Subject: Palletizing arm with multi-gripper tool

Dear design office,

We equip press shops with unloading lines and buy by yearly call-off, after comparing offers. We need a floor-mounted palletizing arm, complete with its tool, 400 a year. We want a solid middle-priced machine: price counts, but so does downtime.

The arm takes stamped steel or aluminium panels off a conveyor. It lays them on a stack or stands them on edge in racks that face any way. Panels weigh up to 15 kg, are at least 950 x 400 mm, and have holes and shallow pressed beads. The top panel's height varies by up to 40 mm. Between panels, the same tool must pick up 20 mm wide spacer blocks.

Other stations will carry heavier tools, so the arm must handle 180 kg, tool included, with the load's centre 250 mm out from the tool flange and 150 mm off its axis. The flange must be ISO 9409-1-125-6-M10, to suit tools that we own.

The wrist centre must reach at least 2.4 m from the turning axis. The arm must turn half a turn either way, at 110° a second or faster, and return to a point within 0.3 mm. Arm and tool together may weigh 1,200 kg. Foot and connections must fit on 900 x 600 mm of floor.

The shops are dusty and oily and run two shifts, so we ask for IP54. There is 400 V three-phase supply, of which the arm may draw 5 kW on average, and air at 5 to 7 bar.

ISO 10218-1 applies. If the control fails, each of the three main axes must be stopped mechanically at the end of its travel, from full speed with full load. If the air fails, a panel must stay held for at least 4 s, so that it can be set down.

Regards,
Purchasing, press line equipment

**Design reasoning**

## What the load asks

The 180 kg weigh 1,766 N. At 250 mm out and 150 mm off axis they set the wrist. At full reach they set the shoulder. The panel job is lighter: tool and panel together come to about 50 kg.

Standing panels on edge in racks that face any way takes three wrist axes on top of three main ones.

| Choice | Options | Result |
|---|---|---|
| Arm | Palletizer linkage that keeps the flange level | Simple, but can't stand a panel on edge |
| | **Serial arm, six axes** | Chosen |
| Shoulder's load | Larger drive | Must hold about 10 kN m, twice the rating of a 325 mm reducer |
| | Counterweight | 5,700 N m / (9.81 x 0.5 m) = 1,160 kg, nearly the whole mass limit |
| | **Gas spring** | Chosen |
| Bend and twist motors | At the wrist | 2 x 10 kg x 9.81 x 1.2 m = 235 N m more at the elbow, most of its reserve |
| | **At the elbow, behind the casing** | Chosen; costs two shafts down the forearm |
| Panel grip | Magnets | Useless on aluminium |
| | Four 60 mm suction cups | One hole can cost a quarter of the grip |
| | **Foam pads with many valved cells** | Chosen |

## Reach and the shoulder's spring

The shoulder axis stands 325 mm ahead of the swivel. The lower arm is 1,150 mm long. The wrist centre lies 1,225 mm ahead of the elbow and 300 mm above it. With the arm 76° forward, reach is 325 + 1,150 sin 76° + √(1,225² + 300²) = 2,702 mm.

There the shoulder carries about 10 kN m, an estimate from the links' masses. The nitrogen spring pulls on a 160 mm crank. At 76° it gives 35.9 kN x 0.160 m = 5.7 kN m and leaves about 4.3 kN m to the drive. With the arm upright it has no lever.

## Six drives

All reducers are bought cycloidal units whose main bearings carry the joint; at the bend a ball bearing on the far side helps. All motors have brakes and absolute encoders.

| Axis | Needed at rest, N m | Rated / peak, N m | Ratio | Speed |
|---|---|---|---|---|
| Swivel | none, only acceleration | 3,100 / 7,800 | 190 | 125°/s |
| Shoulder | about 4,500 at worst, arm 30 to 45° forward | 4,900 / 12,250 | 201 | 115°/s |
| Elbow | about 4,200 | 4,480 / 11,000 | 186 | 125°/s |
| Roll | 1,766 x 0.498 = 880, plus about 40 for the tilting wrist itself | 1,000 / 2,450 | 124 | 182°/s |
| Bend | as for the roll | 1,000 / 2,450 | 122 | 175°/s |
| Twist | 1,766 x 0.15 = 265 | 618 / 1,500 | 86 | 265°/s |

The swivel's motor gives 35 x 190 = 6,650 N m before losses, so its reducer sets the rating. At the elbow the motor does: 28.4 x 186, less about 15% of losses, is 4,490 N m. 125°/s at 190:1 is 3,960 rpm, just inside the motor's 4,000.

The roll reducer's bearings have little to spare. They allow 8,820 N m of tilt, and the elbow's peak torque brings an estimated 8,450. A margin of 4% on an estimate proves nothing: the tilt is to be worked out from the links' true masses, and the elbow's peak torque cut if it is too high. The forearm ahead of them is an aluminium tube, at its narrowest 144 mm outside and 120 mm inside. That full moment gives 8.45 x 10⁶ / 152,000 = 56 MPa. Sand-cast A356-T6 has a fatigue limit of about 60 MPa before any notch, so the tube's life isn't shown; it must be worked out for the real load cycle, and the wall thickened if it falls short.

## Two shafts down the forearm

The three wrist motors stand 90 mm from the roll axis. A spur pair and the roll reducer turn the whole forearm. The bend drive is a 38 mm tube, and the twist shaft runs inside it. The twist shaft turns at 2,520 rpm and should whirl only above 3,800, which is to be tested.

Spur gears are of tempered 42CrMo4, finish-hobbed and then nitrided, with no flank grinding. The swivel mesh has 0.12 mm of backlash. Behind a 35.6:1 reducer that is 0.12 x 2,702 / 192 / 35.6 = 0.05 mm at the wrist.

## A full turn that still has an end

The swivel travels 360°, so a fixed block would stand in its own way. A dog under the turret instead swings a lever 21° against one of two urethane pads, 2° beyond the travel. Shoulder and elbow have urethane stops, also 2° beyond.

## Gripping a panel with holes

Two foam-faced pads span 834 x 320 mm. Each has fourteen 26 mm cells, which at 60 kPa hold 14 x 531 mm² x 0.06 = 446 N, or 892 N for both. A panel accelerated at 5 m/s² needs 15 x 14.8 = 222 N, a factor of four with every cell covered. On edge, with a dry friction of 0.5, the factor is two; oil can halve that. A ball valve shuts each uncovered cell, but that cell's grip is lost: with oil, 892 x 0.25 = 223 N just match the need, and one hole lets the panel slide. A ledge must close under the lower edge before a panel is stood up, and stay closed if the air fails; it has to suit each panel's size and needs room in the rack.

The pads ride on springs and guide rods with 50 mm of travel. A cylinder in each station can lift its pad, and a sensor sees the pad once it has risen 19 mm. Two fingers on an air slide close from 27 to 15 mm for the spacers. Drawn back, they stay 16 mm above the foam.

## Pieces and processes

At 400 a year, sand castings with machined faces pay where forging dies or casting moulds wouldn't.

| Pieces | Material | Process and what it asks |
|---|---|---|
| Base, gear pan, turret, lower arm, wrist body, tilting housing, drive cheek | Ductile iron | Sand cast, milled; 1 to 2° draft, about 3 mm of stock on most machined faces. Base and pan take the swivel stop's blow |
| Elbow casing, motor plate, forearm, wrist collar, gear cover | Aluminium A356 | Sand cast, milled; light, as the arm carries them |
| Spur gears, shafts, pins, end washers | 42CrMo4 | Turned, ground; teeth hobbed; the 390 mm swivel wheel is flame-cut from plate |
| Tool flange, cable sleeve | C45 | Turned |
| Covers, bracket | DC01 | Laser cut, coated; one bend at most |
| Gripper rails, bars, plates, pad bodies | 6061-T6 | Sawn bar, or plate laser-cut or milled; drilled |
| Pad faces | Foam | Cut from sheet |

Motors, reducers, spring, mitre gears, bearings, valves, ejectors and cylinders are bought.

## Lines through the joints

Four cables and two tubes rise through a 63.5 mm bore in the swivel. They are free for 1.1 m, so half a turn twists them by about 160° a metre. The harness runs inside the lower arm. Air and tool signals run outside in a conduit, whose bow pays out over the elbow.

## Build and service

1. Base, swivel reducer, stop lever, gear pan and wheel, then the turret on fourteen M16. Five of these go in from below, where the motor and the turret's cheek cover the ring.
2. Shoulder drive, lower arm, then the elbow casing with its reducers.
3. Forearm and collar; the drive shafts go in from the front, and the motor plate closes the rear.
4. Wrist, its two halves built on the bench and joined on the arm.
5. Gas spring, pinned in empty and then charged; harness, grease and gripper.

Motors unbolt from outside, once the arm is secured against sinking and rising, as each takes its axis's brake with it and the gas spring can lift an unloaded arm. The encoder batteries sit behind the base's rear plate. A worn foam face comes off with its plate.

## Check against the brief

| Target | Verdict |
|---|---|
| 180 kg at 250 / 150 mm | Wrist axes met at rest on rated torque; shoulder and elbow not shown, with 8% and 6% left on estimated link masses: to be recalculated with true ones, and links lightened or drives enlarged if need be |
| Reach 2.4 m | Met, 2,702 mm |
| Half a turn either way | Met, ±180° |
| 110°/s | Met by gearing, 125°/s; under full load to be tested |
| Return within 0.3 mm | To be tested |
| 1,200 kg | To be weighed; specified as 1,055 kg |
| 900 x 600 mm of floor | Met, 777 x 524 mm with the inlet; 123 mm are left for its plug, which is ordered with side entry so that the cable leaves along the base |
| Tool flange | Met: six M10 on 125 mm, 80 mm pilot, 10 mm dowel hole |
| Panels of 15 kg, from 950 x 400 mm | Met by size, and by force when dry; **missed** for oily panels on edge; sealing over beads to be tested |
| 40 mm of height variation | Met, 50 mm of pad travel, as the arm is set to go down until the sensors switch; a fixed height would leave 50 - 19 = 31 mm |
| 20 mm spacers | Met by width, 27 to 15 mm; the blocks' weight is to be asked of the buyer and set against the fingers' 42 N |
| 4 s without air | To be tested; about 5 s at half grip expected; **missed** for oily panels on edge, where 446 x 0.25 = 112 N face a weight of 147 N |
| Mechanical stop at full speed and load | **Missed** |
| IP54, 5 kW, two-shift life | To be tested |
| 400 V, air at 5 to 7 bar | 400 V met; vacuum and pad lift at 5 bar to be tested |
| ISO 10218-1 | Open until the stops are settled and the control's safety functions proved |
| 400 a year | Suits the processes chosen |
| Middle price, little downtime | Not costed; repair times to be measured on the first arm |

The stops are the main weakness. With its centre 250 mm out and 150 mm off axis, the load brings 4.4 kJ to the swivel, 3.1 to the shoulder and 1.3 to the elbow. The pads take 5.3, 2.5 and 2.5 kJ. The shoulder falls short on the load alone, and the arm's own energy comes on top everywhere. Software limits and brakes can't be counted on if the control fails, so all three stops need larger absorbers, sized for load, links and motors together, and the shoulder's must halt the arm before the gas spring's stroke ends. Their seats, the dog, the lever and its pivot pin must bear the harder blow, and the roll reducer's bearings must be checked for it. After a crash the pads are renewed and the dog's fit is checked.

The conduit serves a full turn of the twist, but not roll and twist both wound to their ends, so the controller limits the two together as well as each alone; that joint limit is to be found on the first arm. Nobody may stand under a held panel, so the line needs a fence whose gates stop the arm.

The model that follows has neither the larger stops nor the ledge yet. The arm's release waits for the stops and for the sums on its drives, roll bearings and forearm tube, the gripper's for the ledge and its trial on oily panels with the air cut, and the first run for the fence.

design.py (build123d, millimetres) builds the pieces and their assembly, and ends with product, the parts list, where each made piece names the folder of its shop programs. Its other words: bodies: what moves as one, the first standing still; joins: how the copies of a body hold; joints: a tree, each at 0 in the pose drawn; stops: copies that meet at the end of a range; loops: pins that close a linkage; couples: gears, screws, belts and cables; followers: pushed along until they touch; springs: their two ends; cables: drawn only; order: each copy with the way it comes from, and how far; show: about six seconds of the product at work; stands: false if it is held, hung or bolted down; mounted: what a wall, door or bench holds; pushed: stays until it is moved on; yearly: how many are made in a year; spec: the ratings, loads, sizes and flows of such a product; drives: what moves each axis; tools: tool points with their payload; tolerances: datums, sizes and fits that matter, by piece. Part 1 of 6:

FILE: design.py
"""Six-axis 180 kg handling arm with a two-station vacuum panel gripper.

Each link has its own frame: origin on its joint, x forward, y to the robot's left, z up,
with the lower arm upright and the forearm and wrist level.
"""
import functools
import math
from bisect import bisect
from itertools import accumulate
from typing import NamedTuple

from build123d import *


X, Y, Z, O = Vector(1, 0, 0), Vector(0, 1, 0), Vector(0, 0, 1), Vector(0, 0, 0)


class Bolts(NamedTuple):
    """Screws through a joint face. way: toward the heads; grip: what they clamp; sunk: the counterbore above it."""
    points: list
    way: Vector
    size: int
    length: float
    grip: float
    sunk: float = 0
    washer: float = 0

    @property
    def thread(self):
        return math.ceil(self.length - self.grip - self.washer + 2 * PITCH[self.size])

    def at(self, frame):
        way = (frame * Pos(self.way)).position - frame.position
        return self._replace(points=[(frame * Pos(p)).position for p in self.points], way=way)


class Holes(NamedTuple):
    """Plain holes in a face that looks along way."""
    points: list
    way: Vector
    d: float
    depth: float


class Seat(NamedTuple):
    """A stepped bore in a face that looks along way: (diameter, depth) for each step. boss: a spigot left in its middle."""
    at: Vector
    way: Vector
    steps: list
    lead: float = 0
    boss: float = 0


class Pocket(NamedTuple):
    """A milled flat or pocket whose floor lies at "at". along: the way of its width, if it lies askew."""
    at: Vector
    way: Vector
    width: float
    height: float
    depth: float
    radius: float = 10
    along: Vector = None


class Groove(NamedTuple):
    """The middle line of an O-ring's groove round a window."""
    at: Vector
    way: Vector
    width: float
    height: float
    radius: float


class Motor(NamedTuple):
    """A flange servo motor; z = 0 is its mounting face, and the shaft points to +z."""
    side: float
    corners: float
    pilot: float
    length: float
    shaft: float
    shaft_length: float
    key: tuple
    end_thread: int
    bolts: Bolts
    kg: float


class Reducer(NamedTuple):
    """A two-stage cycloidal reducer; z = 0 is its mounting face. Each pair is a diameter and a length from there."""
    flange: tuple
    spigot: tuple
    nose: tuple
    output: tuple
    bore: float
    case_bolts: Bolts
    output_bolts: Bolts
    kg: float
    input_bearings: tuple = ()  # bore, outside, width, and where each begins


class Gear(NamedTuple):
    module: float
    teeth: int
    start: float
    end: float

    @property
    def tip(self):
        return self.module * (self.teeth + 2)


class Mitre(NamedTuple):
    """A mitre gear that stands on its back; the pitch cone's apex lies at the mounting distance."""
    module: float
    teeth: int
    width: float
    distance: float
    hub: float
    bore: float
    set_screw: float = 0

    @property
    def cone(self):
        return self.module * self.teeth / math.sqrt(2)

    @property
    def length(self):
        return self.distance - (self.cone + 1.25 * self.module) * (1 - self.width / self.cone) / math.sqrt(2)


class Circlip(NamedTuple):
    """The groove's diameter and width; the ring's thickness, and the diameter of its free edge."""
    groove: float
    width: float
    thick: float
    edge: float


class DriveTube(NamedTuple):
    """A drawn tube with a socket in each end."""
    d: float
    wall: float
    socket: float
    length: float


def ring(pcd, angles, centre=O, u=X, v=Y):
    """Points on a bolt circle; a number gives that many, evenly spaced and half a step off u."""
    if isinstance(angles, int):
        angles = [(k + 0.5) * 360 / angles for k in range(angles)]
    return [centre + (u * math.cos(math.radians(a)) + v * math.sin(math.radians(a))) * (pcd / 2) for a in angles]


def radial(angle):
    """A direction square to the shoulder's and the elbow's axes, from forward toward up."""
    return ring(2, [angle], O, X, Z)[0]


def grid(xs, ys, zs):
    return [Vector(x, y, z) for x in xs for y in ys for z in zs]


def face_plane(at, way):
    return Plane(at, x_dir=Y if abs(way.X) > 0.5 else X, z_dir=way)


def place(at, way=Z, turn=0):
    """Sets a piece at a point, with its z along way."""
    return Location(face_plane(at, way)) * Rot(0, 0, turn)


def point(frame, p=O):
    return (frame * Pos(p)).position


def heading(frame, way=Z):
    return point(frame, way) - frame.position


def buffer_place(face, way, along, size):
    """Sets a stop pad with the middle of its face at a point, looking along way."""
    return Location(Plane(face - way * size[2], x_dir=along, z_dir=way))


def buffer_seat(at, up, below, width, room, depth):
    """The pocket whose wall is the seat of a stop pad on its abutment."""
    return Pocket(point(at, Z * (room / 2)) - up * below, up, width, room, depth, along=heading(at).cross(up))


# ---- Axes -----------------------------------------------------------------------------------------------------------
SHOULDER = Vector(325, 0, 650)
ARM_LENGTH, ELBOW_OFFSET, FOREARM_LENGTH, WRIST_LENGTH = 1150, 300, 1225, 225
POSE = {"swivel": 0, "shoulder": -30, "elbow": 39, "roll": 0, "bend": 81, "twist": -47}
TRAVEL = {"swivel": (-180, 180), "shoulder": (-60, 76), "elbow": (-90, 86), "roll": (-360, 360), "bend": (-130, 130), "twist": (-360, 360)}

# ---- Shop sizes -----------------------------------------------------------------------------------------------------
DRAFT, STOCK, HOLDING_HOLE = 1.2, 3, 8.5  # castings
LEAD, HARD_TRACK = 0.5, 22  # lead-in chamfer; the hardened band under a shaft seal
# fits, on the shaft's diameter: k5 and press over; push, slip and running under. The bores for fixed bearings lie SNUG under their size
SNUG, PRESS, PUSH, SLIP, RUN = 0.011, 0.04, 0.01, 0.04, 0.1
PIN_COLLAR = 2  # a diamond pin's collar stands out so far, and is sunk so deep
CORD, CORD_GROOVE = 2.5, (3.175, 2)  # face seals: 20% squeeze, 77% fill
PITCH = {3: 0.5, 4: 0.7, 5: 0.8, 6: 1, 8: 1.25, 10: 1.5, 12: 1.75, 16: 2}
TAP_DRILL = {3: 2.5, 4: 3.3, 5: 4.2, 6: 5, 8: 6.8, 10: 8.5, 12: 10.2, 16: 14}
CLEARANCE = {3: 3.4, 4: 4.5, 5: 5.5, 6: 6.6, 8: 9, 10: 11, 12: 13.5, 16: 17.5}
HEAD = {3: 5.5, 4: 7, 5: 8.5, 6: 10, 8: 13, 10: 16, 12: 18, 16: 24}
COUNTERBORE = {3: 6.5, 4: 8, 5: 10, 6: 11, 8: 15, 10: 18, 12: 20, 16: 28}
PORT_THREAD, PORT_PITCH, PORT_DRILL, PORT_DEPTH, PLUG_LENGTH = 9.7, 0.907, 8.8, 10, 7  # PT1/8 grease ports
DRAIN_THREAD, DRAIN_PITCH, DRAIN_DRILL, DRAIN_DEPTH, DRAIN_PLUG = 16.7, 1.337, 15, 13, 10  # PT3/8 grease outlets
SPUR_BACKLASH, MITRE_BACKLASH = 0.02, 0.06  # modules off each tooth: a spur mesh has 0.08 mm of play, the swivel's 0.12
SMALL_KEY = (5, 5, 18)  # DIN 6885 A
KEY_DEPTH = {5: (3, 2.3), 6: (3.5, 2.8), 10: (5, 3.3)}  # in the shaft, in the hub
WASHER = (10.5, 20, 2)  # ISO 7089, under the M10 heads that bear on aluminium
# the 7203 are open angular-contact bearings; the others are C3, with contact seals
BEARINGS = {"7203": (17, 40, 12), "6203": (17, 40, 12), "6803": (17, 26, 5), "6902": (15, 28, 7), "6907": (35, 55, 10), "6912": (60, 85, 13), "6818": (90, 115, 13)}
BORE_CIRCLIP, COLLAR_CIRCLIP = Circlip(42.5, 1.85, 1.75, 34.7), Circlip(58, 2.15, 2, 48)  # DIN 472, 40 and 55
SHAFT_CIRCLIP, TUBE_CIRCLIP = Circlip(16.2, 1.1, 1, 20.8), Circlip(33, 1.6, 1.5, 40.8)  # DIN 471, 17 and 35
ZERO_HOLE = (6, 8)  # reamed, one on each side of every joint: the setting gauge's two pins enter them only at the joint's zero

# ---- Motors and reducers --------------------------------------------------------------------------------------------
MOTOR_SHOULDER, MOTOR_PILOT = 8, 4
BIG_MOTOR = Motor(220, 270, 200, 320, 35, 100, (10, 8, 70), 12, Bolts(ring(235, 4), -Z, 12, 40, 20), 38)
ELBOW_MOTOR = Motor(180, 230, 114.3, 350, 35, 100, (10, 8, 70), 12, Bolts(ring(200, 4), -Z, 12, 40, 20), 27)
WRIST_MOTOR = Motor(130, 165, 110, 165, 22, 70, (6, 6, 50), 8, Bolts(ring(145, 4), -Z, 8, 25, 12), 10)
SHOULDER_CAP, ELBOW_CAP, WRIST_CAP, SWIVEL_CAP = (184, 22, 92, 85), (172, 42, 89, 20), (104, 36, 54, 12), (126, 125, 78, 15)
SOCKET_D, SOCKET_HEIGHT, PLUG_RISE, PLUG_TAIL = 24, 12, 20, 42
RATING_PLATE, CAP_PLATE, LIFTING_EYE = (56, 84, 0.8), (32, 76, 2), (64, 32, 52, 8, 22)  # the eye: foot, top, height, thickness, hole

# reducers
SWIVEL_REDUCER = Reducer((460, 40), (370, 25), (400, 100), (330, 115), 132, Bolts(ring(432, 16), Z, 12, 60, 40), Bolts(ring(270, 12, Z * 115), Z, 16, 40, 16, 22), 80)
SHOULDER_REDUCER = Reducer((325, 30), (270, 60), (270, 45), (240, 65), 57, Bolts(ring(298, 24), Z, 12, 50, 30), Bolts(ring(190, 12, Z * 65), Z, 16, 60, 35, 8), 48)
ELBOW_REDUCER = SHOULDER_REDUCER._replace(case_bolts=SHOULDER_REDUCER.case_bolts._replace(length=60), output_bolts=SHOULDER_REDUCER.output_bolts._replace(length=50, grip=25))
ROLL_REDUCER = Reducer((294, 22), (248, 70), (248, 33), (212, 40), 72, Bolts(ring(273, 16), Z, 10, 45, 22), Bolts(ring(190, 12, Z * 40), Z, 10, 35, 20, washer=WASHER[2]), 34,
                       (60, 85, 13, (-68, 4)))
BEND_REDUCER = Reducer((190, 20), (150, 20), (154, 36), (132, 44), 44, Bolts(ring(172, 12), Z, 8, 35, 20), Bolts(ring(100, 12, Z * 44), Z, 10, 30, 14, 16), 10, (30, 55, 13, (-1, 21)))
TWIST_REDUCER = Reducer((160, 16), (126, 16), (128, 23), (108, 30), 34, Bolts(ring(145, 16), Z, 6, 25, 16), Bolts(ring(58, 8, Z * 30), Z, 12, 25, 10, 13), 5, (20, 37, 9, (-5, 11)))
SWIVEL_RATIO, SHOULDER_RATIO, ELBOW_RATIO, ROLL_RATIO, BEND_RATIO, TWIST_RATIO = 35.6, 201, 186, 45, 81, 57
MAIN_SEAL, INPUT_SEAL, SLEEVE_SEAL, WRIST_SEAL = (12, 6), (55, 72, 8), (75, 100, 10), (70, 85, 8)
ROLL_SEAL, COLLAR_SEAL, CARRIER_RECESS = (38, 72, 10), (38, 50, 7), 6  # both run on the bend tube, and keep the forearm dry
O_RING_CORD, O_RING_GROOVE = 2, 1.6
MOTOR_TO_REDUCER = 95  # shoulder and elbow, face to face
# At shoulder and elbow the grease passes through the carrier into a cast gallery behind it, and along a channel to an outlet of three times the inlet's area
CARRIER_DUCTS, GALLERY, CHANNEL = (88, 3, 14), (86, 180, 10), (24, 18)  # circle, number, diameter; inside, outside, depth; width, depth
INPUT_SCREW = Bolts([Z * BIG_MOTOR.shaft_length], Z, BIG_MOTOR.end_thread, 50, 32, 16)

# ---- Base -----------------------------------------------------------------------------------------------------------
FOOT_HEIGHT, BASE_RADIUS, BASE_HEIGHT, DECK, DECK_UNDER, BASE_WALL = 36, 250, 184, 195, 140, 15
# length, width, corner radius and middle of the foot, of the connector box, and of the tunnel that leads to it
FOOT, BOX_PLAN, TUNNEL_PLAN = (620, 524, 20, -28), (180, 492, 26, -375.8), (260, 260, 26, -270)
BOX_HEIGHT, TUNNEL_HEIGHT = 238, 148
BASE_REAR, BASE_FRONT, SHEET, REAR_THICK = Vector(-460, 0, 120), Vector(262, 0, 104), 3.04, 6.35
REAR_PLATE, REAR_WINDOW, FRONT_COVER, FRONT_WINDOW = (310, 200), (256, 146), (220, 120), (170, 76)
REAR_GROOVE, FRONT_GROOVE = [Groove(at, way, window[0] + 9, window[1] + 9, 18.5) for at, way, window in ((BASE_REAR, -X, REAR_WINDOW), (BASE_FRONT, X, FRONT_WINDOW))]
FLOOR_HOLES = Holes([p for a, b in ((230, 180), (180, 230)) for p in grid((-a, a), (-b, b), (FOOT_HEIGHT,))], Z, 22, FOOT_HEIGHT)  # M20 floor bolts
LOCATING_HOLES = Holes(grid((235,), (-235, 235), (FOOT_HEIGHT,)), Z, 16, FOOT_HEIGHT)  # reamed, for the floor plate's dowels
REAR_SCREWS = Bolts(grid((-141, 0, 141), (-86, 86), (0,)), Z, 6, 16, REAR_THICK)
FRONT_SCREWS = Bolts(grid((-98, 98), (-48, 48), (0,)), Z, 6, 12, SHEET)
REAR_AT, FRONT_AT, SWIVEL_AT = place(BASE_REAR, -X, 180), place(BASE_FRONT, X), place(Z * DECK)
SLEEVE_D, SLEEVE_BORE, SLEEVE_LENGTH = 75, 63.5, 286
SLEEVE_STEPS = [(SLEEVE_D - RUN, 28), (81, 34), (SLEEVE_D, SLEEVE_LENGTH)]
SLEEVE_LEAD, SLEEVE_MOUTH = (2.25, 6), 1.5  # the cone that opens the seal's lip; the chamfers that spare the cables
DECK_FACE = Seat(Z * (DECK + 6), Z, [(484, 6)])
BASE_SEAT = Seat(Z * DECK, Z, [(SWIVEL_REDUCER.spigot[0], 27), (SLEEVE_D, DECK - DECK_UNDER + 1)], LEAD)
BASE_HOLDING = Holes(ring(432, range(0, 360, 45), Z * DECK), Z, HOLDING_HOLE, DECK - DECK_UNDER + 1)
FRONT_FLAT = Pocket(BASE_FRONT + Z * 19, X, 280, 160, 12)
BASE_DRAIN = Holes(ring(492, [67.5], Z * 167), ring(2, [67.5])[0], PORT_DRILL, 68)  # the swivel's grease outlet
BASE_EARTH = Bolts([Vector(-312, 0, 176)], -X, 5, 8, 1)
BASE_ZERO = Holes([Vector(0, 246, 165)], Y, *ZERO_HOLE)
# The overtravel stops are met 2 degrees beyond the travel. Each pad is squeezed square against a cast abutment, and its screws only keep it there; it is renewed after a crash.
OVERTRAVEL, STOP_PAD, SWIVEL_PAD, PAD_BACK = 2, (64, 44, 50), (80, 50, 70), 8
STOP_SCREWS, SWIVEL_PAD_SCREWS = [Bolts(grid((-18, 18), (0,), (0,)), Z, 6, 20, PAD_BACK, size[2] - PAD_BACK) for size in (STOP_PAD, SWIVEL_PAD)]
# The pan's boss and the base's box take the blow, so both castings are of ductile iron
LEVER_PIVOT, LEVER, LEVER_EYE, LEVER_SWING = Vector(-420, 0, 241), (170, 40, 50.8), 64, 21
LEVER_DECK, LEVER_ROOF, ROOF_WIDTH, LEVER_ABUTMENT = (156, 190, 14, -374), 200, 400, (88, 56, 54)
LEVER_PADS = [place(LEVER_PIVOT, Z, side * LEVER_SWING) * buffer_place(Vector(104, side * LEVER[1] / 2, SWIVEL_PAD[1] / 2 + 0.5), Y * -side, X, SWIVEL_PAD) for side in (-1, 1)]
PIVOT_SEAT, LEVER_BORE = Seat(LEVER_PIVOT, Z, [(36, LEVER_PIVOT.Z - LEVER_ROOF + 1)], LEAD), Seat(Z * LEVER[2], Z, [(40, LEVER[2] + 0.5)], LEAD)
PIVOT_STEPS = [(PIVOT_SEAT.steps[0][0] + PRESS, 40), (LEVER_BORE.steps[0][0] - RUN, 91.5), (50, 97)]
LEVER_CUTS = [Pocket(Vector(LEVER_DECK[3], 0, LEVER_PIVOT.Z), Z, LEVER_DECK[0] + 20, LEVER_DECK[1] + 6, 6), PIVOT_SEAT,
              *[buffer_seat(at, Z, SWIVEL_PAD[1] / 2 + 0.5, LEVER_ABUTMENT[0] + 24, 24, 60) for at in LEVER_PADS]]
# Through the swivel go four loose cables, the air line and the fieldbus tube: each one's place in the two clamps (across, height) and its diameter.
# They are free for 1.1 m between the clamps, so that 180 degrees twist them by 160 degrees a metre
RISERS = {"main power": (-17, 22, 16), "encoders": (0, 22, 16), "wrist power": (17, 22, 16), "air": (-17, 40, 12), "user": (0, 40, 10), "fieldbus": (17, 40, 12)}
RISER_CLAMP, RISER_BEND, BASE_CLAMP_AT = (88, 30, 52), 48, place(Vector(-90, -130, DECK_UNDER), -Z, -90)
RISER_SCREWS = Bolts(grid((-35, 35), (0,), (0,)), Z, 6, 55, 45, 7)
# on the connector plate, seen from behind
INLET_AT, INLET_CUTOUT = Vector(0, -44, 0), (112, 36)
INLET_SCREWS = Bolts(grid((-65, 65), (-16, 16), (0,)), Z, 4, 10, 5)
UNION_POINTS, UNION_D = grid((70, 105), (35,), (REAR_THICK,)), 16
BOARD_AT, BOARD, BOARD_HOLE, STANDOFF, STANDOFF_D = Vector(-5, 32, 0), (100, 64, 1.6), 3.2, 14, 4.2
BOARD_SCREWS = Bolts(grid((-45, 45), (-27, 27), (0,)), Z, 3, 6, BOARD[2])
BOARD_PLUGS = {"supply": Vector(31, 24, 0), "encoders": Vector(-20, 24, 0), **{f"battery {k}": Vector(-38, -27 + 12 * k, 0) for k in (1, 2, 3)}}
STANDOFF_POINTS = [BOARD_AT + p for p in BOARD_SCREWS.points]
BATTERY, BATTERY_AT, STRAP_SHEET, STRAP_WIDTH, STRAP_LENGTH = (54, 20, 20), Vector(-94, 10, 0), 1.52, 24, 106
BATTERY_PAD, BATTERY_BED, BATTERY_LIFT = (66, 16, BATTERY[1]), 6, 4  # the strap squeezes the foam under each pack by a third
STRAP_INSIDE = (1.5 * BATTERY[1] + 0.8, BATTERY[2] + BATTERY_LIFT)
STRAP_SCREWS = Bolts(grid((0,), (-44, 44), (0,)), Z, 4, 6, STRAP_SHEET)
EARTH_SCREW = Bolts([Vector(105, -44, 0)], -Z, 5, 6, 1)
CONNECTOR_PLATE_TAPS = [bolts._replace(way=Z).at(Pos(at + Z * REAR_THICK)) for bolts, at in ((INLET_SCREWS, INLET_AT), (STRAP_SCREWS, BATTERY_AT), (EARTH_SCREW, O))]

# ---- Gear pan and turret --------------------------------------------------------------------------------------------
PAN_BOTTOM, PAN_FLOOR, PAN_TOP, PAN_RADIUS, PAN_ROOM, SUMP_FLOOR = 304, 344, 395, 260, 204, 324
SWIVEL_WHEEL, SWIVEL_PINION = Gear(3, 128, 0, 31), Gear(3, 24, 66, 98)
SWIVEL_WHEEL_Z, SWIVEL_WHEEL_BORE, SWIVEL_PINION_HUB = 350, 90, 56
# Each motor pinion is clamped by a thick washer of tempered steel, whose spigot stops 1 mm short of the shaft; the screws' full preload bends them with 500 MPa at most
SWIVEL_WASHER_STEPS, SWIVEL_PINION_SCREW = [(BIG_MOTOR.shaft - 2 * RUN, 5), (50, 15)], Bolts([O], Z, BIG_MOTOR.end_thread, 40, 10)
SWIVEL_SPACER = (90.45, 95.25, PAN_TOP - SWIVEL_WHEEL_Z - SWIVEL_WHEEL.end)
SWIVEL_WHEEL_SCREWS = Bolts(ring(110, 8), Z, 8, 45, SWIVEL_WHEEL.end)
SWIVEL_WHEEL_SEAT = Seat(O, -Z, [(SWIVEL_WHEEL_BORE + SLIP, SWIVEL_WHEEL.end + 0.5)], LEAD)
SWIVEL_WHEEL_WINDOWS = [Seat(p, Z, [(80, SWIVEL_WHEEL.end + 0.5)]) for p in ring(250, 6, Z * SWIVEL_WHEEL.end)]
SWIVEL_MOTOR = ring(SWIVEL_WHEEL.module * (SWIVEL_WHEEL.teeth + SWIVEL_PINION.teeth), [245], Z * 455)[0]
SWIVEL_MOTOR_AT = place(SWIVEL_MOTOR, -Z)
FLANGE_TOP, DRUM_RADIUS, DRUM_INNER, DRUM_OUTER, CHEEK_WIDTH = 430, 194, 10, -190, 172
PAN_SEAT = Seat(Z * PAN_BOTTOM, -Z, [(SWIVEL_REDUCER.output[0], 6)], LEAD)
TURRET_PCD = 466
TURRET_SCREWS = Bolts(ring(TURRET_PCD, [15, 40, 65, 90, 112, 138, 188, 284, 298], Z * PAN_TOP), Z, 16, 50, 24, 14)
# Under the swivel motor and the turret's cheek, the ring's screws go up through the pan's rim
PAN_SCREWS = Bolts(ring(TURRET_PCD, [222, 268, 317, 333, 345], Z * PAN_TOP), -Z, 16, 60, 32, 48)
TURRET_DOWELS = Holes(ring(TURRET_PCD, [52, 325], Z * PAN_TOP), Z, 12, 16)
PAN_HOLDING = Holes(ring(486, [78, 150, 205, 310, 340], Z * PAN_TOP), Z, HOLDING_HOLE, 50)
DOG_SEAT, DOG_BOSS = Seat(Vector(270, 0, PAN_BOTTOM), -Z, [(46, 80)], LEAD), 48
DOG_STEPS = [(DOG_SEAT.steps[0][0] + PRESS, 78), (50, 138)]
PAN_ZERO = Holes([Vector(0, PAN_RADIUS - 0.5, 375)], Y, *ZERO_HOLE)
ZERO_LUG = (104, 112, 46)
ZERO_LUG_HOLES = Bolts([SHOULDER + Vector(x, -ZERO_LUG[2], DRUM_RADIUS + 20) for x in (-28, 28)], -Y, 8, 14, 0)
TURRET_ZERO = Holes([SHOULDER + Vector(0, -ZERO_LUG[2] / 2, DRUM_RADIUS + ZERO_LUG[1] / 2)], Z, *ZERO_HOLE)
CHEEK_SIDE = [(336, 416, 27), (270, 690, 100), (190, 590, 76), (96, 405, 16)]  # circles: x, z, radius
CHEEK_WINDOW, CHEEK_WINDOW_D = Vector(154, 0, 482), 72
CABLE_HOLE, CABLE_HOLE_D = Vector(167, -CHEEK_WIDTH, 472), 54  # the shoulder motor's cables come out here
SHOULDER_AT = place(SHOULDER + Y * -35, Y)
SHOULDER_MOTOR_AT = SHOULDER_AT * Pos(0, 0, -MOTOR_TO_REDUCER)
# An ear behind the lower arm's hub meets a pad on top of the drum when the arm leans forward, and a buffer under the drum when it leans back.
# It is narrower than they are, and sinks up to 35 mm into them
EAR_SIDES, EAR_REACH, EAR_Y = (-53, 8), (220, 230), (14.5, 39)  # its lower and upper face, the reach of each, from y and to y
SHOULDER_PAD, SHOULDER_PAD_RADIUS, SHOULDER_PAD_Y = (44, 44, 50), 220, 33  # smaller than the elbow's pads, and of a harder grade
SHOULDER_PAD_SCREWS = STOP_SCREWS._replace(points=grid((-11, 11), (-12,), (0,)))  # beside the ear's track
SHOULDER_STOP = Pos(SHOULDER) * Rot(0, TRAVEL["shoulder"][1] + OVERTRAVEL, 0) * buffer_place(Vector(-SHOULDER_PAD_RADIUS, SHOULDER_PAD_Y, EAR_SIDES[1]), -Z, X, SHOULDER_PAD)
SHOULDER_ABUTMENT, ABUTMENT_WIDTH = [(338, 851, 3), (376, 846, 3), (376, 899, 14), (328, 899, 3)], 54  # x, z, radius
# The buffer is a cap of hard urethane over a cast post; its rear face lies square to the ear
BUFFER_AT, BUFFER, BUFFER_POST, BUFFER_PLAY = Vector(338, 12, 426), (112, 59, 60), (38, 42, 48), 0.5  # the post's middle; along x, z and y
BUFFER_FRONT = 375
BUFFER_FACE = Pos(SHOULDER) * Rot(0, TRAVEL["shoulder"][0] - OVERTRAVEL, 0) * Pos(0, 0, EAR_SIDES[0])
BUFFER_SOCKET = Pocket(BUFFER_AT + Y * BUFFER_POST[2], -Y, BUFFER_POST[0] + BUFFER_PLAY, BUFFER_POST[1] + BUFFER_PLAY, BUFFER_POST[2] + 1)
BUFFER_SCREWS = Bolts([BUFFER_SOCKET.at + Z * z for z in (-10, 10)], Y, 6, 20, PAD_BACK, BUFFER[2] - BUFFER_POST[2] - PAD_BACK)
# The gas spring lies behind the shoulder and pulls on the lower arm's hub, with no lever when the arm is upright. Its stroke outlasts the forward pad's whole thickness.
# At full stretch it gives 5.7 of the 10 kN m, and the drive holds under 4.5 kN m all through the travel.
# Its eyes lie in forks, close beside the reducer: 36 kN bend each pin with 90 MPa, and tilt the main bearings with 3.9 kN m
SPRING_LINE, SLOT_LINE, FORK_FACE, FORK_MIDDLE = radial(186), radial(194), 104, 58
ANCHOR, CRANK = SHOULDER + SPRING_LINE * 553 + Y * FORK_FACE, SPRING_LINE * 160 + Y * FORK_FACE
PIN_D, FORK_RADIUS, EYE_D, EYE_WIDTH, SPRING_NECK, SPRING_BORE, SPRING_BARREL, SPRING_ROD = 40, 45, 68, 36, 80, 60, (90, 317), (32, 300)
ANCHOR_SIDE = [(ANCHOR.X, ANCHOR.Z, FORK_RADIUS + 2), (ANCHOR.X + 5, 412, 16), (ANCHOR.X + 85, 412, 16)]
ANCHOR_ROOM, ANCHOR_WELL = [(ANCHOR.X + 14, 510, 26), (ANCHOR.X + 23, 496, 26)], [(ANCHOR.X + 23, 492, 24), (ANCHOR.X + 30, 472, 30)]
CRANK_SLOT = [(121, -20, 4), (235, -22.4), (235, 22.4), (121, 20, 4)]  # cast: from the shoulder's axis, and across the fork
PIN_STEPS = [(PIN_D - SLIP, 89), (68, 97)]
PIN_SCREWS = Bolts(ring(56, (90, 270), Z * PIN_STEPS[0][1]), Z, 6, 20, PIN_STEPS[1][1] - PIN_STEPS[0][1])
ANCHOR_PIN_AT, CRANK_PIN_AT = [place(at - Y * PIN_STEPS[0][1], Y) for at in (ANCHOR, CRANK)]
# The risers bend over from the sleeve's open mouth into a clamp. Three plug into the connector beyond it; the air line and the user's cable run on unbroken into the conduit
SERVICE_PAD = 436
TURRET_CLAMP_AT, JUNCTION, JUNCTION_AT = place(Vector(0, 72, SERVICE_PAD)), (110, 90, 56), place(Vector(0, 196, SERVICE_PAD))
JUNCTION_SCREWS = Bolts(grid((-44, 44), (-34, 6), (0,)), Z, 6, 20, 8, JUNCTION[2])
JUNCTION_CLAMP_AT = Pos(0, 20, JUNCTION[2])
OUTLET = 14
JUNCTION_OUTLETS = {"harness": (Vector(JUNCTION[0] / 2 + OUTLET, 16, 28), X, 44), "Shoulder": (Vector(JUNCTION[0] / 2 + OUTLET, -26, 28), X, 30),
                    "Swivel": (Vector(-JUNCTION[0] / 2 - OUTLET, -14, 28), -X, 30),
                    **{name: (Vector(x, -JUNCTION[1] / 2 - OUTLET, RISERS[name][1]), -Y, 22) for name, x in (("main power", -27), ("encoders", 0), ("wrist power", 27))}}
LIFTING_HOLES = Bolts(grid((262, 322), (-176,), (422,)), -Y, 16, 16, 0)  # for a transport bracket
SIDE_HOLES = Bolts(grid((122, 212), (-176,), (437, 487)), -Y, 12, 20, 0)  # four M12 for the user's brackets, ahead of the swivel motor
TURRET_PORTS = Holes([Vector(84, 120, 427.5), Vector(-84, 120, 427.5)], Z, PORT_DRILL, 33)
SHOULDER_FLOOR = SHOULDER_AT.position - Y * (SHOULDER_REDUCER.spigot[1] + 2)
TURRET_DRAIN = Holes([SHOULDER_FLOOR + Vector(189.5, -CHANNEL[1] / 2, 0)], X, DRAIN_DRILL, 62)  # the shoulder's grease outlet, behind its reducer
SHOULDER_SEAT = Seat(SHOULDER + Y * DRUM_INNER, Y, [(334, 45), (SHOULDER_REDUCER.spigot[0], DRUM_INNER - SHOULDER_FLOOR.Y), (INPUT_SEAL[1], 116), (62, 141)], LEAD)
MOTOR_RECESS = Seat(SHOULDER + Y * (DRUM_OUTER - 1), -Y, [(304, SHOULDER_MOTOR_AT.position.Y - DRUM_OUTER + 1)])
SLEEVE_SEAT = Seat(Z * PAN_TOP, -Z, [(BEARINGS["6818"][1], 14), (SLEEVE_SEAL[1], 26), (80, 71)], LEAD)
ANCHOR_BORE = Seat(ANCHOR, Y, [(PIN_D, PIN_STEPS[0][1] + 2)], LEAD)
TURRET_CUTS = [
    SLEEVE_SEAT,
    Pocket(SWIVEL_MOTOR, Z, 250, 250, 14),
    Pocket(Vector(0, 122, SERVICE_PAD), Z, 140, 200, 10),
    Seat(SWIVEL_MOTOR, Z, [(BIG_MOTOR.pilot, 5), (88, SWIVEL_MOTOR.Z - PAN_TOP + 0.5)], LEAD),
    Seat(SHOULDER + Y * (DRUM_INNER + 6), Y, [(400, 6)]),
    buffer_seat(SHOULDER_STOP, Y, SHOULDER_PAD_Y - DRUM_INNER, SHOULDER_PAD[0] + 36, 24, ABUTMENT_WIDTH),
    SHOULDER_SEAT,
    Seat(ANCHOR + Y * 6, Y, [(100, 6)]),
    ANCHOR_BORE,
    MOTOR_RECESS,
    Seat(SHOULDER_MOTOR_AT.position, -Y, [(BIG_MOTOR.pilot, 5)], LEAD),
    Pocket(Vector(ANCHOR.X + 5, FORK_MIDDLE, ANCHOR.Z - EYE_D / 2 - 4), Z, 140, EYE_WIDTH + 4 * RUN, 90),
]

# ---- Lower arm ------------------------------------------------------------------------------------------------------
# along the arm, inner side, outer side, half its depth
ARM_ROWS = [(-180, 52, 160, 180), (12, 56, 176, 180), (120, 80, 203, 168), (270, 106, 228, 146), (440, 128, 247, 128),
            (620, 150, 262, 118), (800, 166, 270, 116), (980, 176, 274, 130), (1138, 178, 272, 146), (1296, 178, 268, 146)]
ARM_FULLNESS, ARM_WALL, ELBOW = 5, 14, Z * ARM_LENGTH
HUB_FACE, HUB_FLOOR, HUB_RADIUS, HUB_OPENING = 14, 65, 190, 226
HEAD_FACE, HEAD_FLOOR, HEAD_RADIUS, HEAD_OPENING = 167, 208, 152, 224
ARM_WINDOW, ARM_WINDOW_D, ARM_COVER_D = Vector(0, 164, 805), 80, 130
ARM_COVER_SCREWS = Bolts(ring(108, 4), Z, 6, 12, SHEET)
# The elbow's two pads lie on the flanks of a wedge under the arm's head; the planes of their faces pass through the elbow's axis
ELBOW_STOP_ANGLES, ELBOW_STOP_RADIUS, ELBOW_STOP_Y, ELBOW_ABUTMENT = (-115, -73), 204, 141, (117, 190, -244, -173)  # the wedge: from y, to y, from z, to z
ELBOW_STOPS = [buffer_place(ELBOW + radial(angle) * ELBOW_STOP_RADIUS + Y * ELBOW_STOP_Y, radial(angle + side * 90), radial(angle), STOP_PAD) for angle, side in zip(ELBOW_STOP_ANGLES, (-1, 1))]
CLAMP, CONDUIT_D = (59, 30, 42), 28  # DIN 3015-1, group 4
CLAMP_SCREWS = Bolts(grid((-20, 20), (0,), (0,)), Z, 6, 45, 35, 10)
ARM_CLAMPS = [Vector(0, 250, 420), Vector(0, 274, 860)]
HARNESS_CLAMP, HARNESS_D = (71, 30, 58), 40  # DIN 3015-1, group 5
HARNESS_SCREWS = Bolts(grid((-26, 26), (0,), (0,)), Z, 6, 60, 51, 8)
HARNESS_CLAMPS = [Vector(0, 170, -143), ELBOW + Vector(0, HEAD_FLOOR + 1, -50)]
ARM_PORTS = [Holes(grid((-42, 42), (HUB_FLOOR + STOCK,), (0,)), Y, PORT_DRILL, 64), Holes(grid((-42, 42), (HEAD_FLOOR + STOCK,), (ARM_LENGTH,)), Y, PORT_DRILL, 54)]
ARM_ZEROS = [Holes([Vector(0, 34, HUB_RADIUS)], Z, *ZERO_HOLE), Holes([ELBOW + Vector(-HEAD_RADIUS, 185, 0)], -X, *ZERO_HOLE)]
ARM_CUTS = [
    Seat(Y * HUB_FACE, -Y, [(SHOULDER_REDUCER.output[0], 16)], LEAD),
    Seat(ELBOW + Y * (HEAD_FACE - 10), -Y, [(2 * HEAD_RADIUS + 10, 10)]),
    Seat(ELBOW + Y * HEAD_FACE, -Y, [(ELBOW_REDUCER.output[0], 16)], LEAD),
    *[buffer_seat(at, -Y, HEAD_FACE - 1 - ELBOW_STOP_Y, STOP_PAD[0] + 32, 24, 52) for at in ELBOW_STOPS],
    Seat(ARM_WINDOW - Y * 14, -Y, [(ARM_COVER_D + 2, 14)]),
    Seat(CRANK + Y * (HUB_FACE - FORK_FACE), -Y, [(PIN_D, FORK_FACE - HUB_FACE + 1)], LEAD),
    Seat(CRANK + Y * 80, Y, [(PIN_STEPS[1][0] + 4, 80)]),
    *[Seat(p + Y * 10, Y, [(90, 10)]) for p in ARM_CLAMPS],
    *[Seat(p + Y * 8, Y, [(82, 8)]) for p in HARNESS_CLAMPS],
]

# ---- Elbow casing ---------------------------------------------------------------------------------------------------
ROLL_AXIS, CASING_REAR, CASING_FRONT, PLATE_THICK = Z * ELBOW_OFFSET, 150, 310, 25
ELBOW_DRUM, ELBOW_INNER, ELBOW_OUTER, DRUM_EDGE, WEB_OUTER, POD_FACE = 168, 163, 14, 20, -14, -205
ELBOW_AT = place(Y * 118, Y)
ELBOW_MOTOR_AT = ELBOW_AT * Pos(0, 0, -MOTOR_TO_REDUCER) * Rot(0, 0, -90)
ROLL_AT = place(ROLL_AXIS + X * CASING_FRONT, X)
PLATE_AT = place(ROLL_AXIS + X * (CASING_REAR - PLATE_THICK), X)
GEARBOX_REAR = [(0, -124, 300), (162, -119, 30), (162, 40, 50), (78, 164, 30), (0, 167, 300)]  # half outlines: y, z, radius
GEARBOX_FRONT = [(0, -152, 300), (152, -148, 110), (152, 66, 120), (66, 152, 90), (0, 154, 300)]
# The pod's root is a slot: from x, to x, from z, to z. Beyond POD_SHOULDER it rounds off like an egg, by POD_ROUNDING on each of these sides
POD_ROOT, POD_SHOULDER, POD_ROUNDING, POD_WALL, POD_WINDOW = (152, 296, 84, 380), -100, (16, 58, 52, 40), 16, (36, 130)
WEB_SIDE = [(92, -132, 40), (295, 80, 130), (295, 262, 40), (153, 262, 40), (153, 166, 12), (-30, 128, 40)]
WEB_ROOM = [(130, -44, 14), (238, 116, 38), (238, 130, 38), (120, 118, 18)]
CORNER_ROOM = [(58, 156, 14), (104, 196, 14), (122, 240, 12)]
PLATE_OUTLINE = [(156, -114, 26), (156, 38, 46), (74, 159, 26), (-74, 159, 26), (-156, 38, 46), (-156, -114, 26)]
WRIST_MOTORS = dict(zip(("roll", "bend", "twist"), ring(180, [90, 210, 330])))
PLATE_SCREWS = Bolts([Vector(u, v, PLATE_THICK) for u, v in [(0, -101), (144, -45), (120, 36), (80, 94), (-80, 94), (-120, 36), (-144, -45)]], -Z, 8, 30, 15, 11)
PLATE_DOWELS = Holes(grid((-100, 100), (65,), (PLATE_THICK,)), Z, 8, 11)
PLATE_PORTS = Holes([Vector(0, -70, 0), Vector(74, 30, 0)], -Z, PORT_DRILL, PLATE_THICK + 1)
PLATE_CUTS = [*[Seat(p, -Z, [(WRIST_MOTOR.pilot, 5), (84, PLATE_THICK + 1)], LEAD) for p in WRIST_MOTORS.values()],
              Seat(Z * PLATE_THICK, Z, [(32, 5), (BEARINGS["6902"][1], 16.5)], LEAD)]  # the twist shaft's rear bearing floats
POD_COVER, POD_COVER_AT = (72, 180), place(Vector(207, POD_FACE, 236), -Y)
POD_SCREWS = Bolts(grid((-26, 26), (-56, 56), (0,)), Z, 5, 12, SHEET)
TOP_PADS = Bolts(grid((237, 273), (-56, 56), (ELBOW_OFFSET + 170,)), Z, 6, 16, SHEET)  # two ribs: the connector's bracket takes their right ends, and the left are the user's
# The bracket is bent down ahead of the roll reducer. It carries the harness's connector behind it, and the fieldbus tube's union
BRACKET_BACK, BRACKET_SIDES, BRACKET_FOOT = 347, (-196, -44), 362
BRACKET_TOP, BRACKET_CORNER = [(322, BRACKET_SIDES[0], 8), (296, -124, 20), (225, -72, 8), (225, BRACKET_SIDES[1], 6)], [(BRACKET_SIDES[1], 426, 8), (-108, BRACKET_FOOT, 8)]  # x, y and y, z
CONNECTOR_BRACKET_SCREWS, BRACKET_UNION = TOP_PADS._replace(points=TOP_PADS.points[::2]), Vector(BRACKET_BACK + SHEET, -72, 446)
MULTIPORT = (104, 56, 84)
MULTIPORT_AT = place(Vector(BRACKET_BACK - MULTIPORT[0] / 2, BRACKET_SIDES[0] + MULTIPORT[1] / 2, 380))
MULTIPORT_SCREWS = Bolts(grid((MULTIPORT[0] / 2,), (-14, 14), (14, 66)), X, 5, 12, SHEET)
MULTIPORT_SOCKETS, MULTIPORT_PLUG_TURN = [Vector(18, -MULTIPORT[1] / 2, 32), Vector(-20, -MULTIPORT[1] / 2, 58)], -125  # for the elbow motor's two cables
MULTIPORT_OUTLETS = {"harness": (Vector(-20, 0, MULTIPORT[2] + OUTLET), Z, 44),
                     **{name: (Vector(-MULTIPORT[0] / 2 - OUTLET, y, z), -X, 22) for name, y, z in (("Roll", 6, 67), ("Bend", -6, 15), ("Twist", -6, 42))}}
CASING_CLAMP_AT = place(Vector(220, 154, 270), Y)
GUIDE, GUIDE_BORE, GUIDE_AT = (70, 36, 50), (32, 42), place(Vector(255, 0, 454), Z, 90)  # its bore flares to both ends
GUIDE_SCREWS = Bolts(grid((-27, 27), (0,), (0,)), Z, 6, 55, 43, 8)
# the dogs that meet the elbow's pads: the angle of each one's face, and its outline as circles (along the face, behind it, radius)
ELBOW_DOGS = [(ELBOW_STOP_ANGLES[0] + TRAVEL["elbow"][0] - OVERTRAVEL, [(145, -46, 10), (230, -36, 10), (230, -7, 10), (150, -7, 10)]),
              (ELBOW_STOP_ANGLES[1] + TRAVEL["elbow"][1] + OVERTRAVEL, [(160, 7, 10), (238, 7, 10), (219, 41, 36)])]
CASING_ZEROS = [Holes([Vector(-165.5, 100, 0)], -X, *ZERO_HOLE), Holes([ROLL_AXIS + Vector(285, 153, 0)], Y, *ZERO_HOLE)]
CASING_PORTS = Holes(grid((190,), (-16, 16), (460,)), Z, PORT_DRILL, 40)
ELBOW_FLOOR = ELBOW_AT.position - Y * (ELBOW_REDUCER.spigot[1] + 2)
CASING_DRAIN = Holes([ELBOW_FLOOR - Vector(166.5, CHANNEL[1] / 2, 0)], -X, DRAIN_DRILL, 40)  # the elbow's grease outlet, behind its reducer
DRUM_FACE = Seat(Y * ELBOW_INNER, Y, [(334, ELBOW_INNER - ELBOW_AT.position.Y)])
CASING_CUTS = [
    Seat(ELBOW_AT.position, Y, [(ELBOW_REDUCER.spigot[0], ELBOW_AT.position.Y - ELBOW_FLOOR.Y), (INPUT_SEAL[1], 71), (62, 99)], LEAD),
    Seat(Y * (ELBOW_OUTER - 1), -Y, [(250, ELBOW_MOTOR_AT.position.Y - ELBOW_OUTER + 1)]),
    Seat(ELBOW_MOTOR_AT.position, -Y, [(ELBOW_MOTOR.pilot, 5)], LEAD),
    Seat(ROLL_AT.position, X, [(ROLL_REDUCER.spigot[0], 72), (170, 85)], LEAD),
    Pocket(ROLL_AXIS + Vector(CASING_REAR, 0, 32), -X, 350, 296, 12),
    Pocket(GUIDE_AT.position, Z, GUIDE[1] + 10, GUIDE[0] + 10, 20),
    Pocket(CASING_CLAMP_AT.position, Y, CLAMP[0] + 10, CLAMP[1] + 10, 10),
]
# gears in the rear of the casing, measured from the motors' shoulders
PINIONS = {"twist": Gear(2, 36, 20, 34), "bend": Gear(2, 36, 41, 55), "roll": Gear(2, 24, 62, 76)}
PINION_HUB, PINION_LENGTH, BEND_WHEEL_HUB, SMALL_HUB = 38, 76, 52, 28
PINION_WASHER_STEPS, PINION_SCREW = [(WRIST_MOTOR.shaft - 2 * RUN, 13), (31, 17)], Bolts([O], Z, WRIST_MOTOR.end_thread, 35, 4)
BEND_WHEEL, TWIST_WHEEL, ROLL_WHEEL, WHEEL_LENGTH, ROLL_WHEEL_BORE = Gear(2, 54, 0, 14), Gear(2, 54, 6, 20), Gear(2, 66, 0, 14), 20, 66
ROLL_WHEEL_SCREWS = Bolts(ring(86, 6, Z * ROLL_WHEEL.end), -Z, 6, 16, 7, 8)
GEAR_X = {name: CASING_REAR - PLATE_THICK + MOTOR_SHOULDER + gear.start for name, gear in PINIONS.items()}

# ---- Forearm and wrist ----------------------------------------------------------------------------------------------
FOREARM_ROOT, TUBE_LENGTH, ROOT_FLANGE, COLLAR_D = CASING_FRONT + ROLL_REDUCER.output[1], 565, 228, 190
TUBE_ROOT, TUBE_D, TUBE_STEP, TUBE_WALL = 160, 144, 165, 12
COLLAR_LENGTH, COLLAR_SPIGOT, WRIST_SPIGOT, QUILL_END, QUILL_BEARING = 105, 126, 94, 232, 225
COLLAR_PCD, WRIST_PCD, FLANGE_PIN = 168, 138, (8, 16)  # a dowel clocks each of the collar's two joints
COLLAR_SCREWS = Bolts(ring(COLLAR_PCD, 12), -Z, 10, 50, 25, washer=WASHER[2])
COLLAR_DOWELS = [Holes(ring(pcd, [0], Z * z), way, FLANGE_PIN[0], FLANGE_PIN[1] / 2 + 0.5) for pcd, z, way in ((COLLAR_PCD, 0, -Z), (WRIST_PCD, COLLAR_LENGTH, Z))]
COLLAR_SEAMS, SEAM = (38, 50), (COLLAR_D - 3, 1.5)
FOREARM_DOWEL = COLLAR_DOWELS[0]._replace(points=ring(COLLAR_PCD, [0], Z * TUBE_LENGTH), way=Z)
FOREARM_ZERO = Holes([Vector(ROOT_FLANGE / 2, 0, 8)], X, *ZERO_HOLE)
FOREARM_PAD, FOREARM_PAD_Z = (TUBE_D + 3, 28, 16), 512  # over both, and the size of each
FOREARM_PAD_HOLES = [Bolts(grid((side * FOREARM_PAD[0] / 2,), (-7, 7), (FOREARM_PAD_Z,)), X * side, 4, 6, 0) for side in (-1, 1)]
FOREARM_CUTS = [Seat(Z * -4, -Z, [(ROLL_REDUCER.output[0], 4)], LEAD), Seat(Z * TUBE_LENGTH, Z, [(COLLAR_SPIGOT, 9)], LEAD)]
FOREARM_BACKS = [Seat(Z * (ROLL_REDUCER.output_bolts.grip + 12), Z, [(ROOT_FLANGE + 10, 12)], boss=169),
                 Seat(Z * (TUBE_LENGTH - COLLAR_SCREWS.grip - 12), -Z, [(COLLAR_D + 10, 12)], boss=147)]
COLLAR_CUTS = [Seat(Z * -8, -Z, [(210, 8)], LEAD, COLLAR_SPIGOT - RUN),
               Seat(Z * (COLLAR_LENGTH + 10), Z, [(180, 10)], LEAD, WRIST_SPIGOT - RUN),
               Seat(Z * QUILL_END, Z, [(BEARINGS["6907"][1] - SNUG, QUILL_END - QUILL_BEARING + BEARINGS["6907"][2]), (COLLAR_SEAL[1], 26)], LEAD)]
WRIST_BACK, WRIST_FLANGE, NECK_D, NECK_BORE, BARREL_D, JOURNAL_END = -205, 160, 105, 88, 118, -78
WRIST_SCREWS = Bolts(ring(WRIST_PCD, 16, X * WRIST_BACK, Y, Z), X, 10, 40, 16)  # at their least preload, 17 kN, friction holds 2800 N m; the roll gives 2450 at most
WRIST_DOWEL = COLLAR_DOWELS[1]._replace(points=ring(WRIST_PCD, [0], X * WRIST_BACK, Y, Z), way=-X)
NECK_RIB, NECK_RIB_FACE, BEND_ZERO_X = (-178, -92, 24), -59, -106  # from, to, width
NECK_PORT = Holes([Vector(-134, NECK_RIB_FACE, 0)], -Y, PORT_DRILL, 16)  # the bend's grease inlet; its outlet is in the drive cheek's middle
WRIST_ZERO = Holes([Vector(BEND_ZERO_X, NECK_RIB_FACE, 0)], -Y, *ZERO_HOLE)
BEND_AT, TWIST_AT = place(Y * 70, Y), place(X * 167, X)
CROSS_BEARINGS, CROSS_ROOM, CROSS_FLOOR = (-44, -56), 59, -37  # the inner faces of a back-to-back pair; the room round the mitre gear
CIRCLIP_Y = CROSS_BEARINGS[1] - BEARINGS["7203"][2]
CROSS_BORES = [(BEARINGS["7203"][1] - SNUG, CROSS_BEARINGS[0] - JOURNAL_END), (35, CROSS_FLOOR - JOURNAL_END + 2)]
WRIST_CUTS = [Seat(X * WRIST_BACK, -X, [(WRIST_SPIGOT, 12)], LEAD),
              Seat(BEND_AT.position, Y, [(BEND_REDUCER.spigot[0], 23)], LEAD),
              Seat(Y * JOURNAL_END, -Y, [(100, 14)], LEAD, BEARINGS["6912"][0] + SNUG),
              Seat(Y * JOURNAL_END, -Y, CROSS_BORES, LEAD)]
SEAL_FACE = -55
SEAL_TRACK = Seat(Y * (JOURNAL_END + 14), -Y, [(BARREL_D + 4, 10)], LEAD, WRIST_SEAL[0])
WRIST_FACES = [Seat(seat.at + seat.way * 14, seat.way, [(d, 14)]) for seat, d in zip(WRIST_CUTS, (170, 200, 80))]

WRIST_FLANGE_BACK = Seat(X * (WRIST_BACK + WRIST_SCREWS.grip + 12), X, [(WRIST_FLANGE + 10, 12)], boss=120)
SHAFT_D, TUBE_SEAT, SPACER, TUBE_SPACER = 17, 35, (17.1, 22, 4), (35.1, 41, 3)
CHEEK_GEAR, CHEEK_GEAR_Y = Gear(2, 30, 10, 24), CIRCLIP_Y - SPACER[2]
IDLER, IDLER_BORES = CHEEK_GEAR._replace(start=0, end=14), [(35, 2), (BEARINGS["6203"][1] - SNUG, 14)]
IDLER_X = CHEEK_GEAR.module * CHEEK_GEAR.teeth
CROSS_X = 2 * IDLER_X
NEAR_INNER, NEAR_FLOOR, NEAR_OUTER, COVER_THICK, FAR_INNER, FAR_OUTER = -62, -80, -99, 13, 110, 140
NEAR_SIDE = [(0, 0, 90), (144, -54, 28), (144, 54, 28)]
COVER_SIDE = [(0, 0, 89), (108, 0, 58)]
FAR_SIDE = [(0, 0, 100), (140, -46, 26), (140, 46, 26)]
BLOCK_SIDE = [(130, 22, 31), (130, -22, 31), (158.8, -70, 14), (158.8, 70, 14)]
CHEEK_CHAMBER = [(0, 0, 58), (CROSS_X, 0, 36)]
COVER_SCREWS = Bolts([*ring(146, [54, 106, 156, 204, 254, 306], Y * NEAR_OUTER, X, Z), *grid((112,), (NEAR_OUTER,), (-45, 45))], -Y, 6, 16, 6, 10)
CHEEK_SCREWS = Bolts([*grid((120,), (FAR_INNER,), (-22, 22)), *grid((149,), (FAR_INNER,), (-22, 22))], Y, 12, 30, 12, 14)
CHEEK_DOWEL = (16 + SNUG, 32)  # ISO 8734, m6; the two carry the bend torque: 105 MPa of shear at its peak
CHEEK_DOWELS = Holes(grid((147,), (FAR_INNER,), (-51, 51)), Y, 15.97, 20.2)  # tight in the housing, and shut in by the cheek's blind holes
CHEEK_DOWEL_HOLES = CHEEK_DOWELS._replace(way=-Y, d=16.03, depth=12.2)
COVER_PORT = Holes([Vector(-44, NEAR_OUTER - COVER_THICK, 0)], -Y, PORT_DRILL, COVER_THICK + 1)
CHEEK_PORT = Holes([Y * FAR_OUTER], Y, PORT_DRILL, 27)
# The twist's grease goes in through the drive cheek and a duct in the housing, and out at the tool flange's plug; the duct also lets the driver reach a mitre gear's screw
TWIST_PORT, TWIST_DUCT = Holes([Vector(CROSS_X, 131, 0)], Y, PORT_DRILL, 22), Holes([Vector(CROSS_X, FAR_INNER, 0)], Y, 14, 99)
CHEEK_LUG, CHEEK_LUG_THICK = [(-76, 0, 26), (BEND_ZERO_X, 0, 12)], 14
HOUSING_ZEROS = [Holes([Vector(BEND_ZERO_X, NEAR_INNER - CHEEK_LUG_THICK, 0)], -Y, ZERO_HOLE[0], CHEEK_LUG_THICK + 1), Holes([Vector(158.8, 0, 82.5)], Z, *ZERO_HOLE)]
CHEEK_SEAT = Seat(Y * FAR_INNER, -Y, [(BEND_REDUCER.output[0], 4)], LEAD)
HOUSING_CUTS = [Seat(Y * (SEAL_FACE + 4), Y, [(112, 4)]),
                Seat(Y * SEAL_FACE, Y, [(BEARINGS["6912"][1] - SNUG, 22.5), (78, 29)], LEAD),
                Seat(Vector(CROSS_X, JOURNAL_END - 4, 0), -Y, [(52, 4)]),
                Seat(Vector(CROSS_X, JOURNAL_END, 0), -Y, CROSS_BORES, LEAD),
                Seat(Vector(IDLER_X, JOURNAL_END - 4, 0), -Y, [(26, 4)]),
                Seat(Vector(IDLER_X, JOURNAL_END, 0), -Y, [(SHAFT_D, 17)], LEAD),
                Seat(TWIST_AT.position, X, [(TWIST_REDUCER.spigot[0], 19)], LEAD)]
# Each mitre gear's thrust goes into a shoulder. The shims that set the backlash are left out
BIG_MITRE, HOLLOW_MITRE, SMALL_MITRE = Mitre(2.5, 32, 14, 66, 40, 25, 19), Mitre(2.5, 32, 14, 82, 52, TUBE_SEAT, 12), Mitre(2.5, 20, 12, 40, 32, SHAFT_D)
MITRE_SEAT, MITRE_KEY, SET_SCREW = 21.5, 11, (5, 6)  # the shaft's length in a mitre gear, and its key's middle
GEAR_WASHER_STEPS, GEAR_SCREW = [(22, 4)], Bolts([O], Z, 6, 16, 4)  # the small mitre gears and the cheek gears are pushed on by hand, and clamped by these
CROSS_START = MITRE_SEAT - SMALL_MITRE.distance
CROSS_STEPS = [(SHAFT_D - PUSH, MITRE_SEAT), (22, CROSS_START - CROSS_BEARINGS[0]), (SHAFT_D + SNUG, CROSS_START - CIRCLIP_Y), (SHAFT_D - PUSH, CROSS_START - CHEEK_GEAR_Y + CHEEK_GEAR.end - 0.5)]
CROSS_KEYS = (MITRE_SEAT - MITRE_KEY, CROSS_START - CHEEK_GEAR_Y + CHEEK_GEAR.end / 2)
IDLER_PIN_STEPS, IDLER_GROOVE = [(SHAFT_D + PRESS, 15), (22, 21), (SHAFT_D + SNUG, 35.5)], 33
# The bend tube is located in the collar, and the twist shaft in the tube's hollow mitre gear, each between a shoulder and a circlip; their other bearings float.
# Each is a drawn tube with two turned ends, shrunk in up to their collars: the joints slip at 190 N m, and the drives give 38 at most.
# A steady bearing inside the bend tube takes the mitre gear's moment; the twist shaft whirls beyond 3800 rpm, and runs at 2520
BEND_TUBE_D, BEND_TUBE_BORE, BEND_SPIGOT, SPIGOT, DISTANCE_SLEEVE = 38, 25.4, 32, 40, (17.25, 19.05, 85)
TWIST_SHAFT_X, BEND_TUBE_X = GEAR_X["twist"] - 18, GEAR_X["bend"] - 5
TWIST_WHEEL_Z, BEND_WHEEL_Z = GEAR_X["twist"] - TWIST_WHEEL.start - TWIST_SHAFT_X, GEAR_X["bend"] - BEND_TUBE_X
TWIST_MITRE_Z, BEND_MITRE_Z = FOREARM_LENGTH - SMALL_MITRE.distance - TWIST_SHAFT_X, FOREARM_LENGTH - HOLLOW_MITRE.distance - BEND_TUBE_X
TWIST_BEARING_Z = TWIST_MITRE_Z - SPACER[2] - BEARINGS["6203"][2]
STEADY_Z = TWIST_BEARING_Z - DISTANCE_SLEEVE[2] - BEARINGS["6803"][2]
TUBE_BEARINGS_Z = (BEND_WHEEL_Z + WHEEL_LENGTH + TUBE_SPACER[2], BEND_MITRE_Z - TUBE_SPACER[2] - BEARINGS["6907"][2])
TWIST_FRONT_Z, BEND_FRONT_Z = STEADY_Z - SPIGOT - 6, STEADY_Z + TWIST_SHAFT_X - BEND_TUBE_X - SPIGOT - 5
TWIST_REAR_STEPS = [(BEARINGS["6902"][0] + SNUG, 8), (SHAFT_D - PUSH, TWIST_WHEEL_Z + WHEEL_LENGTH), (22, 38), (SHAFT_D + PRESS, 38 + SPIGOT)]
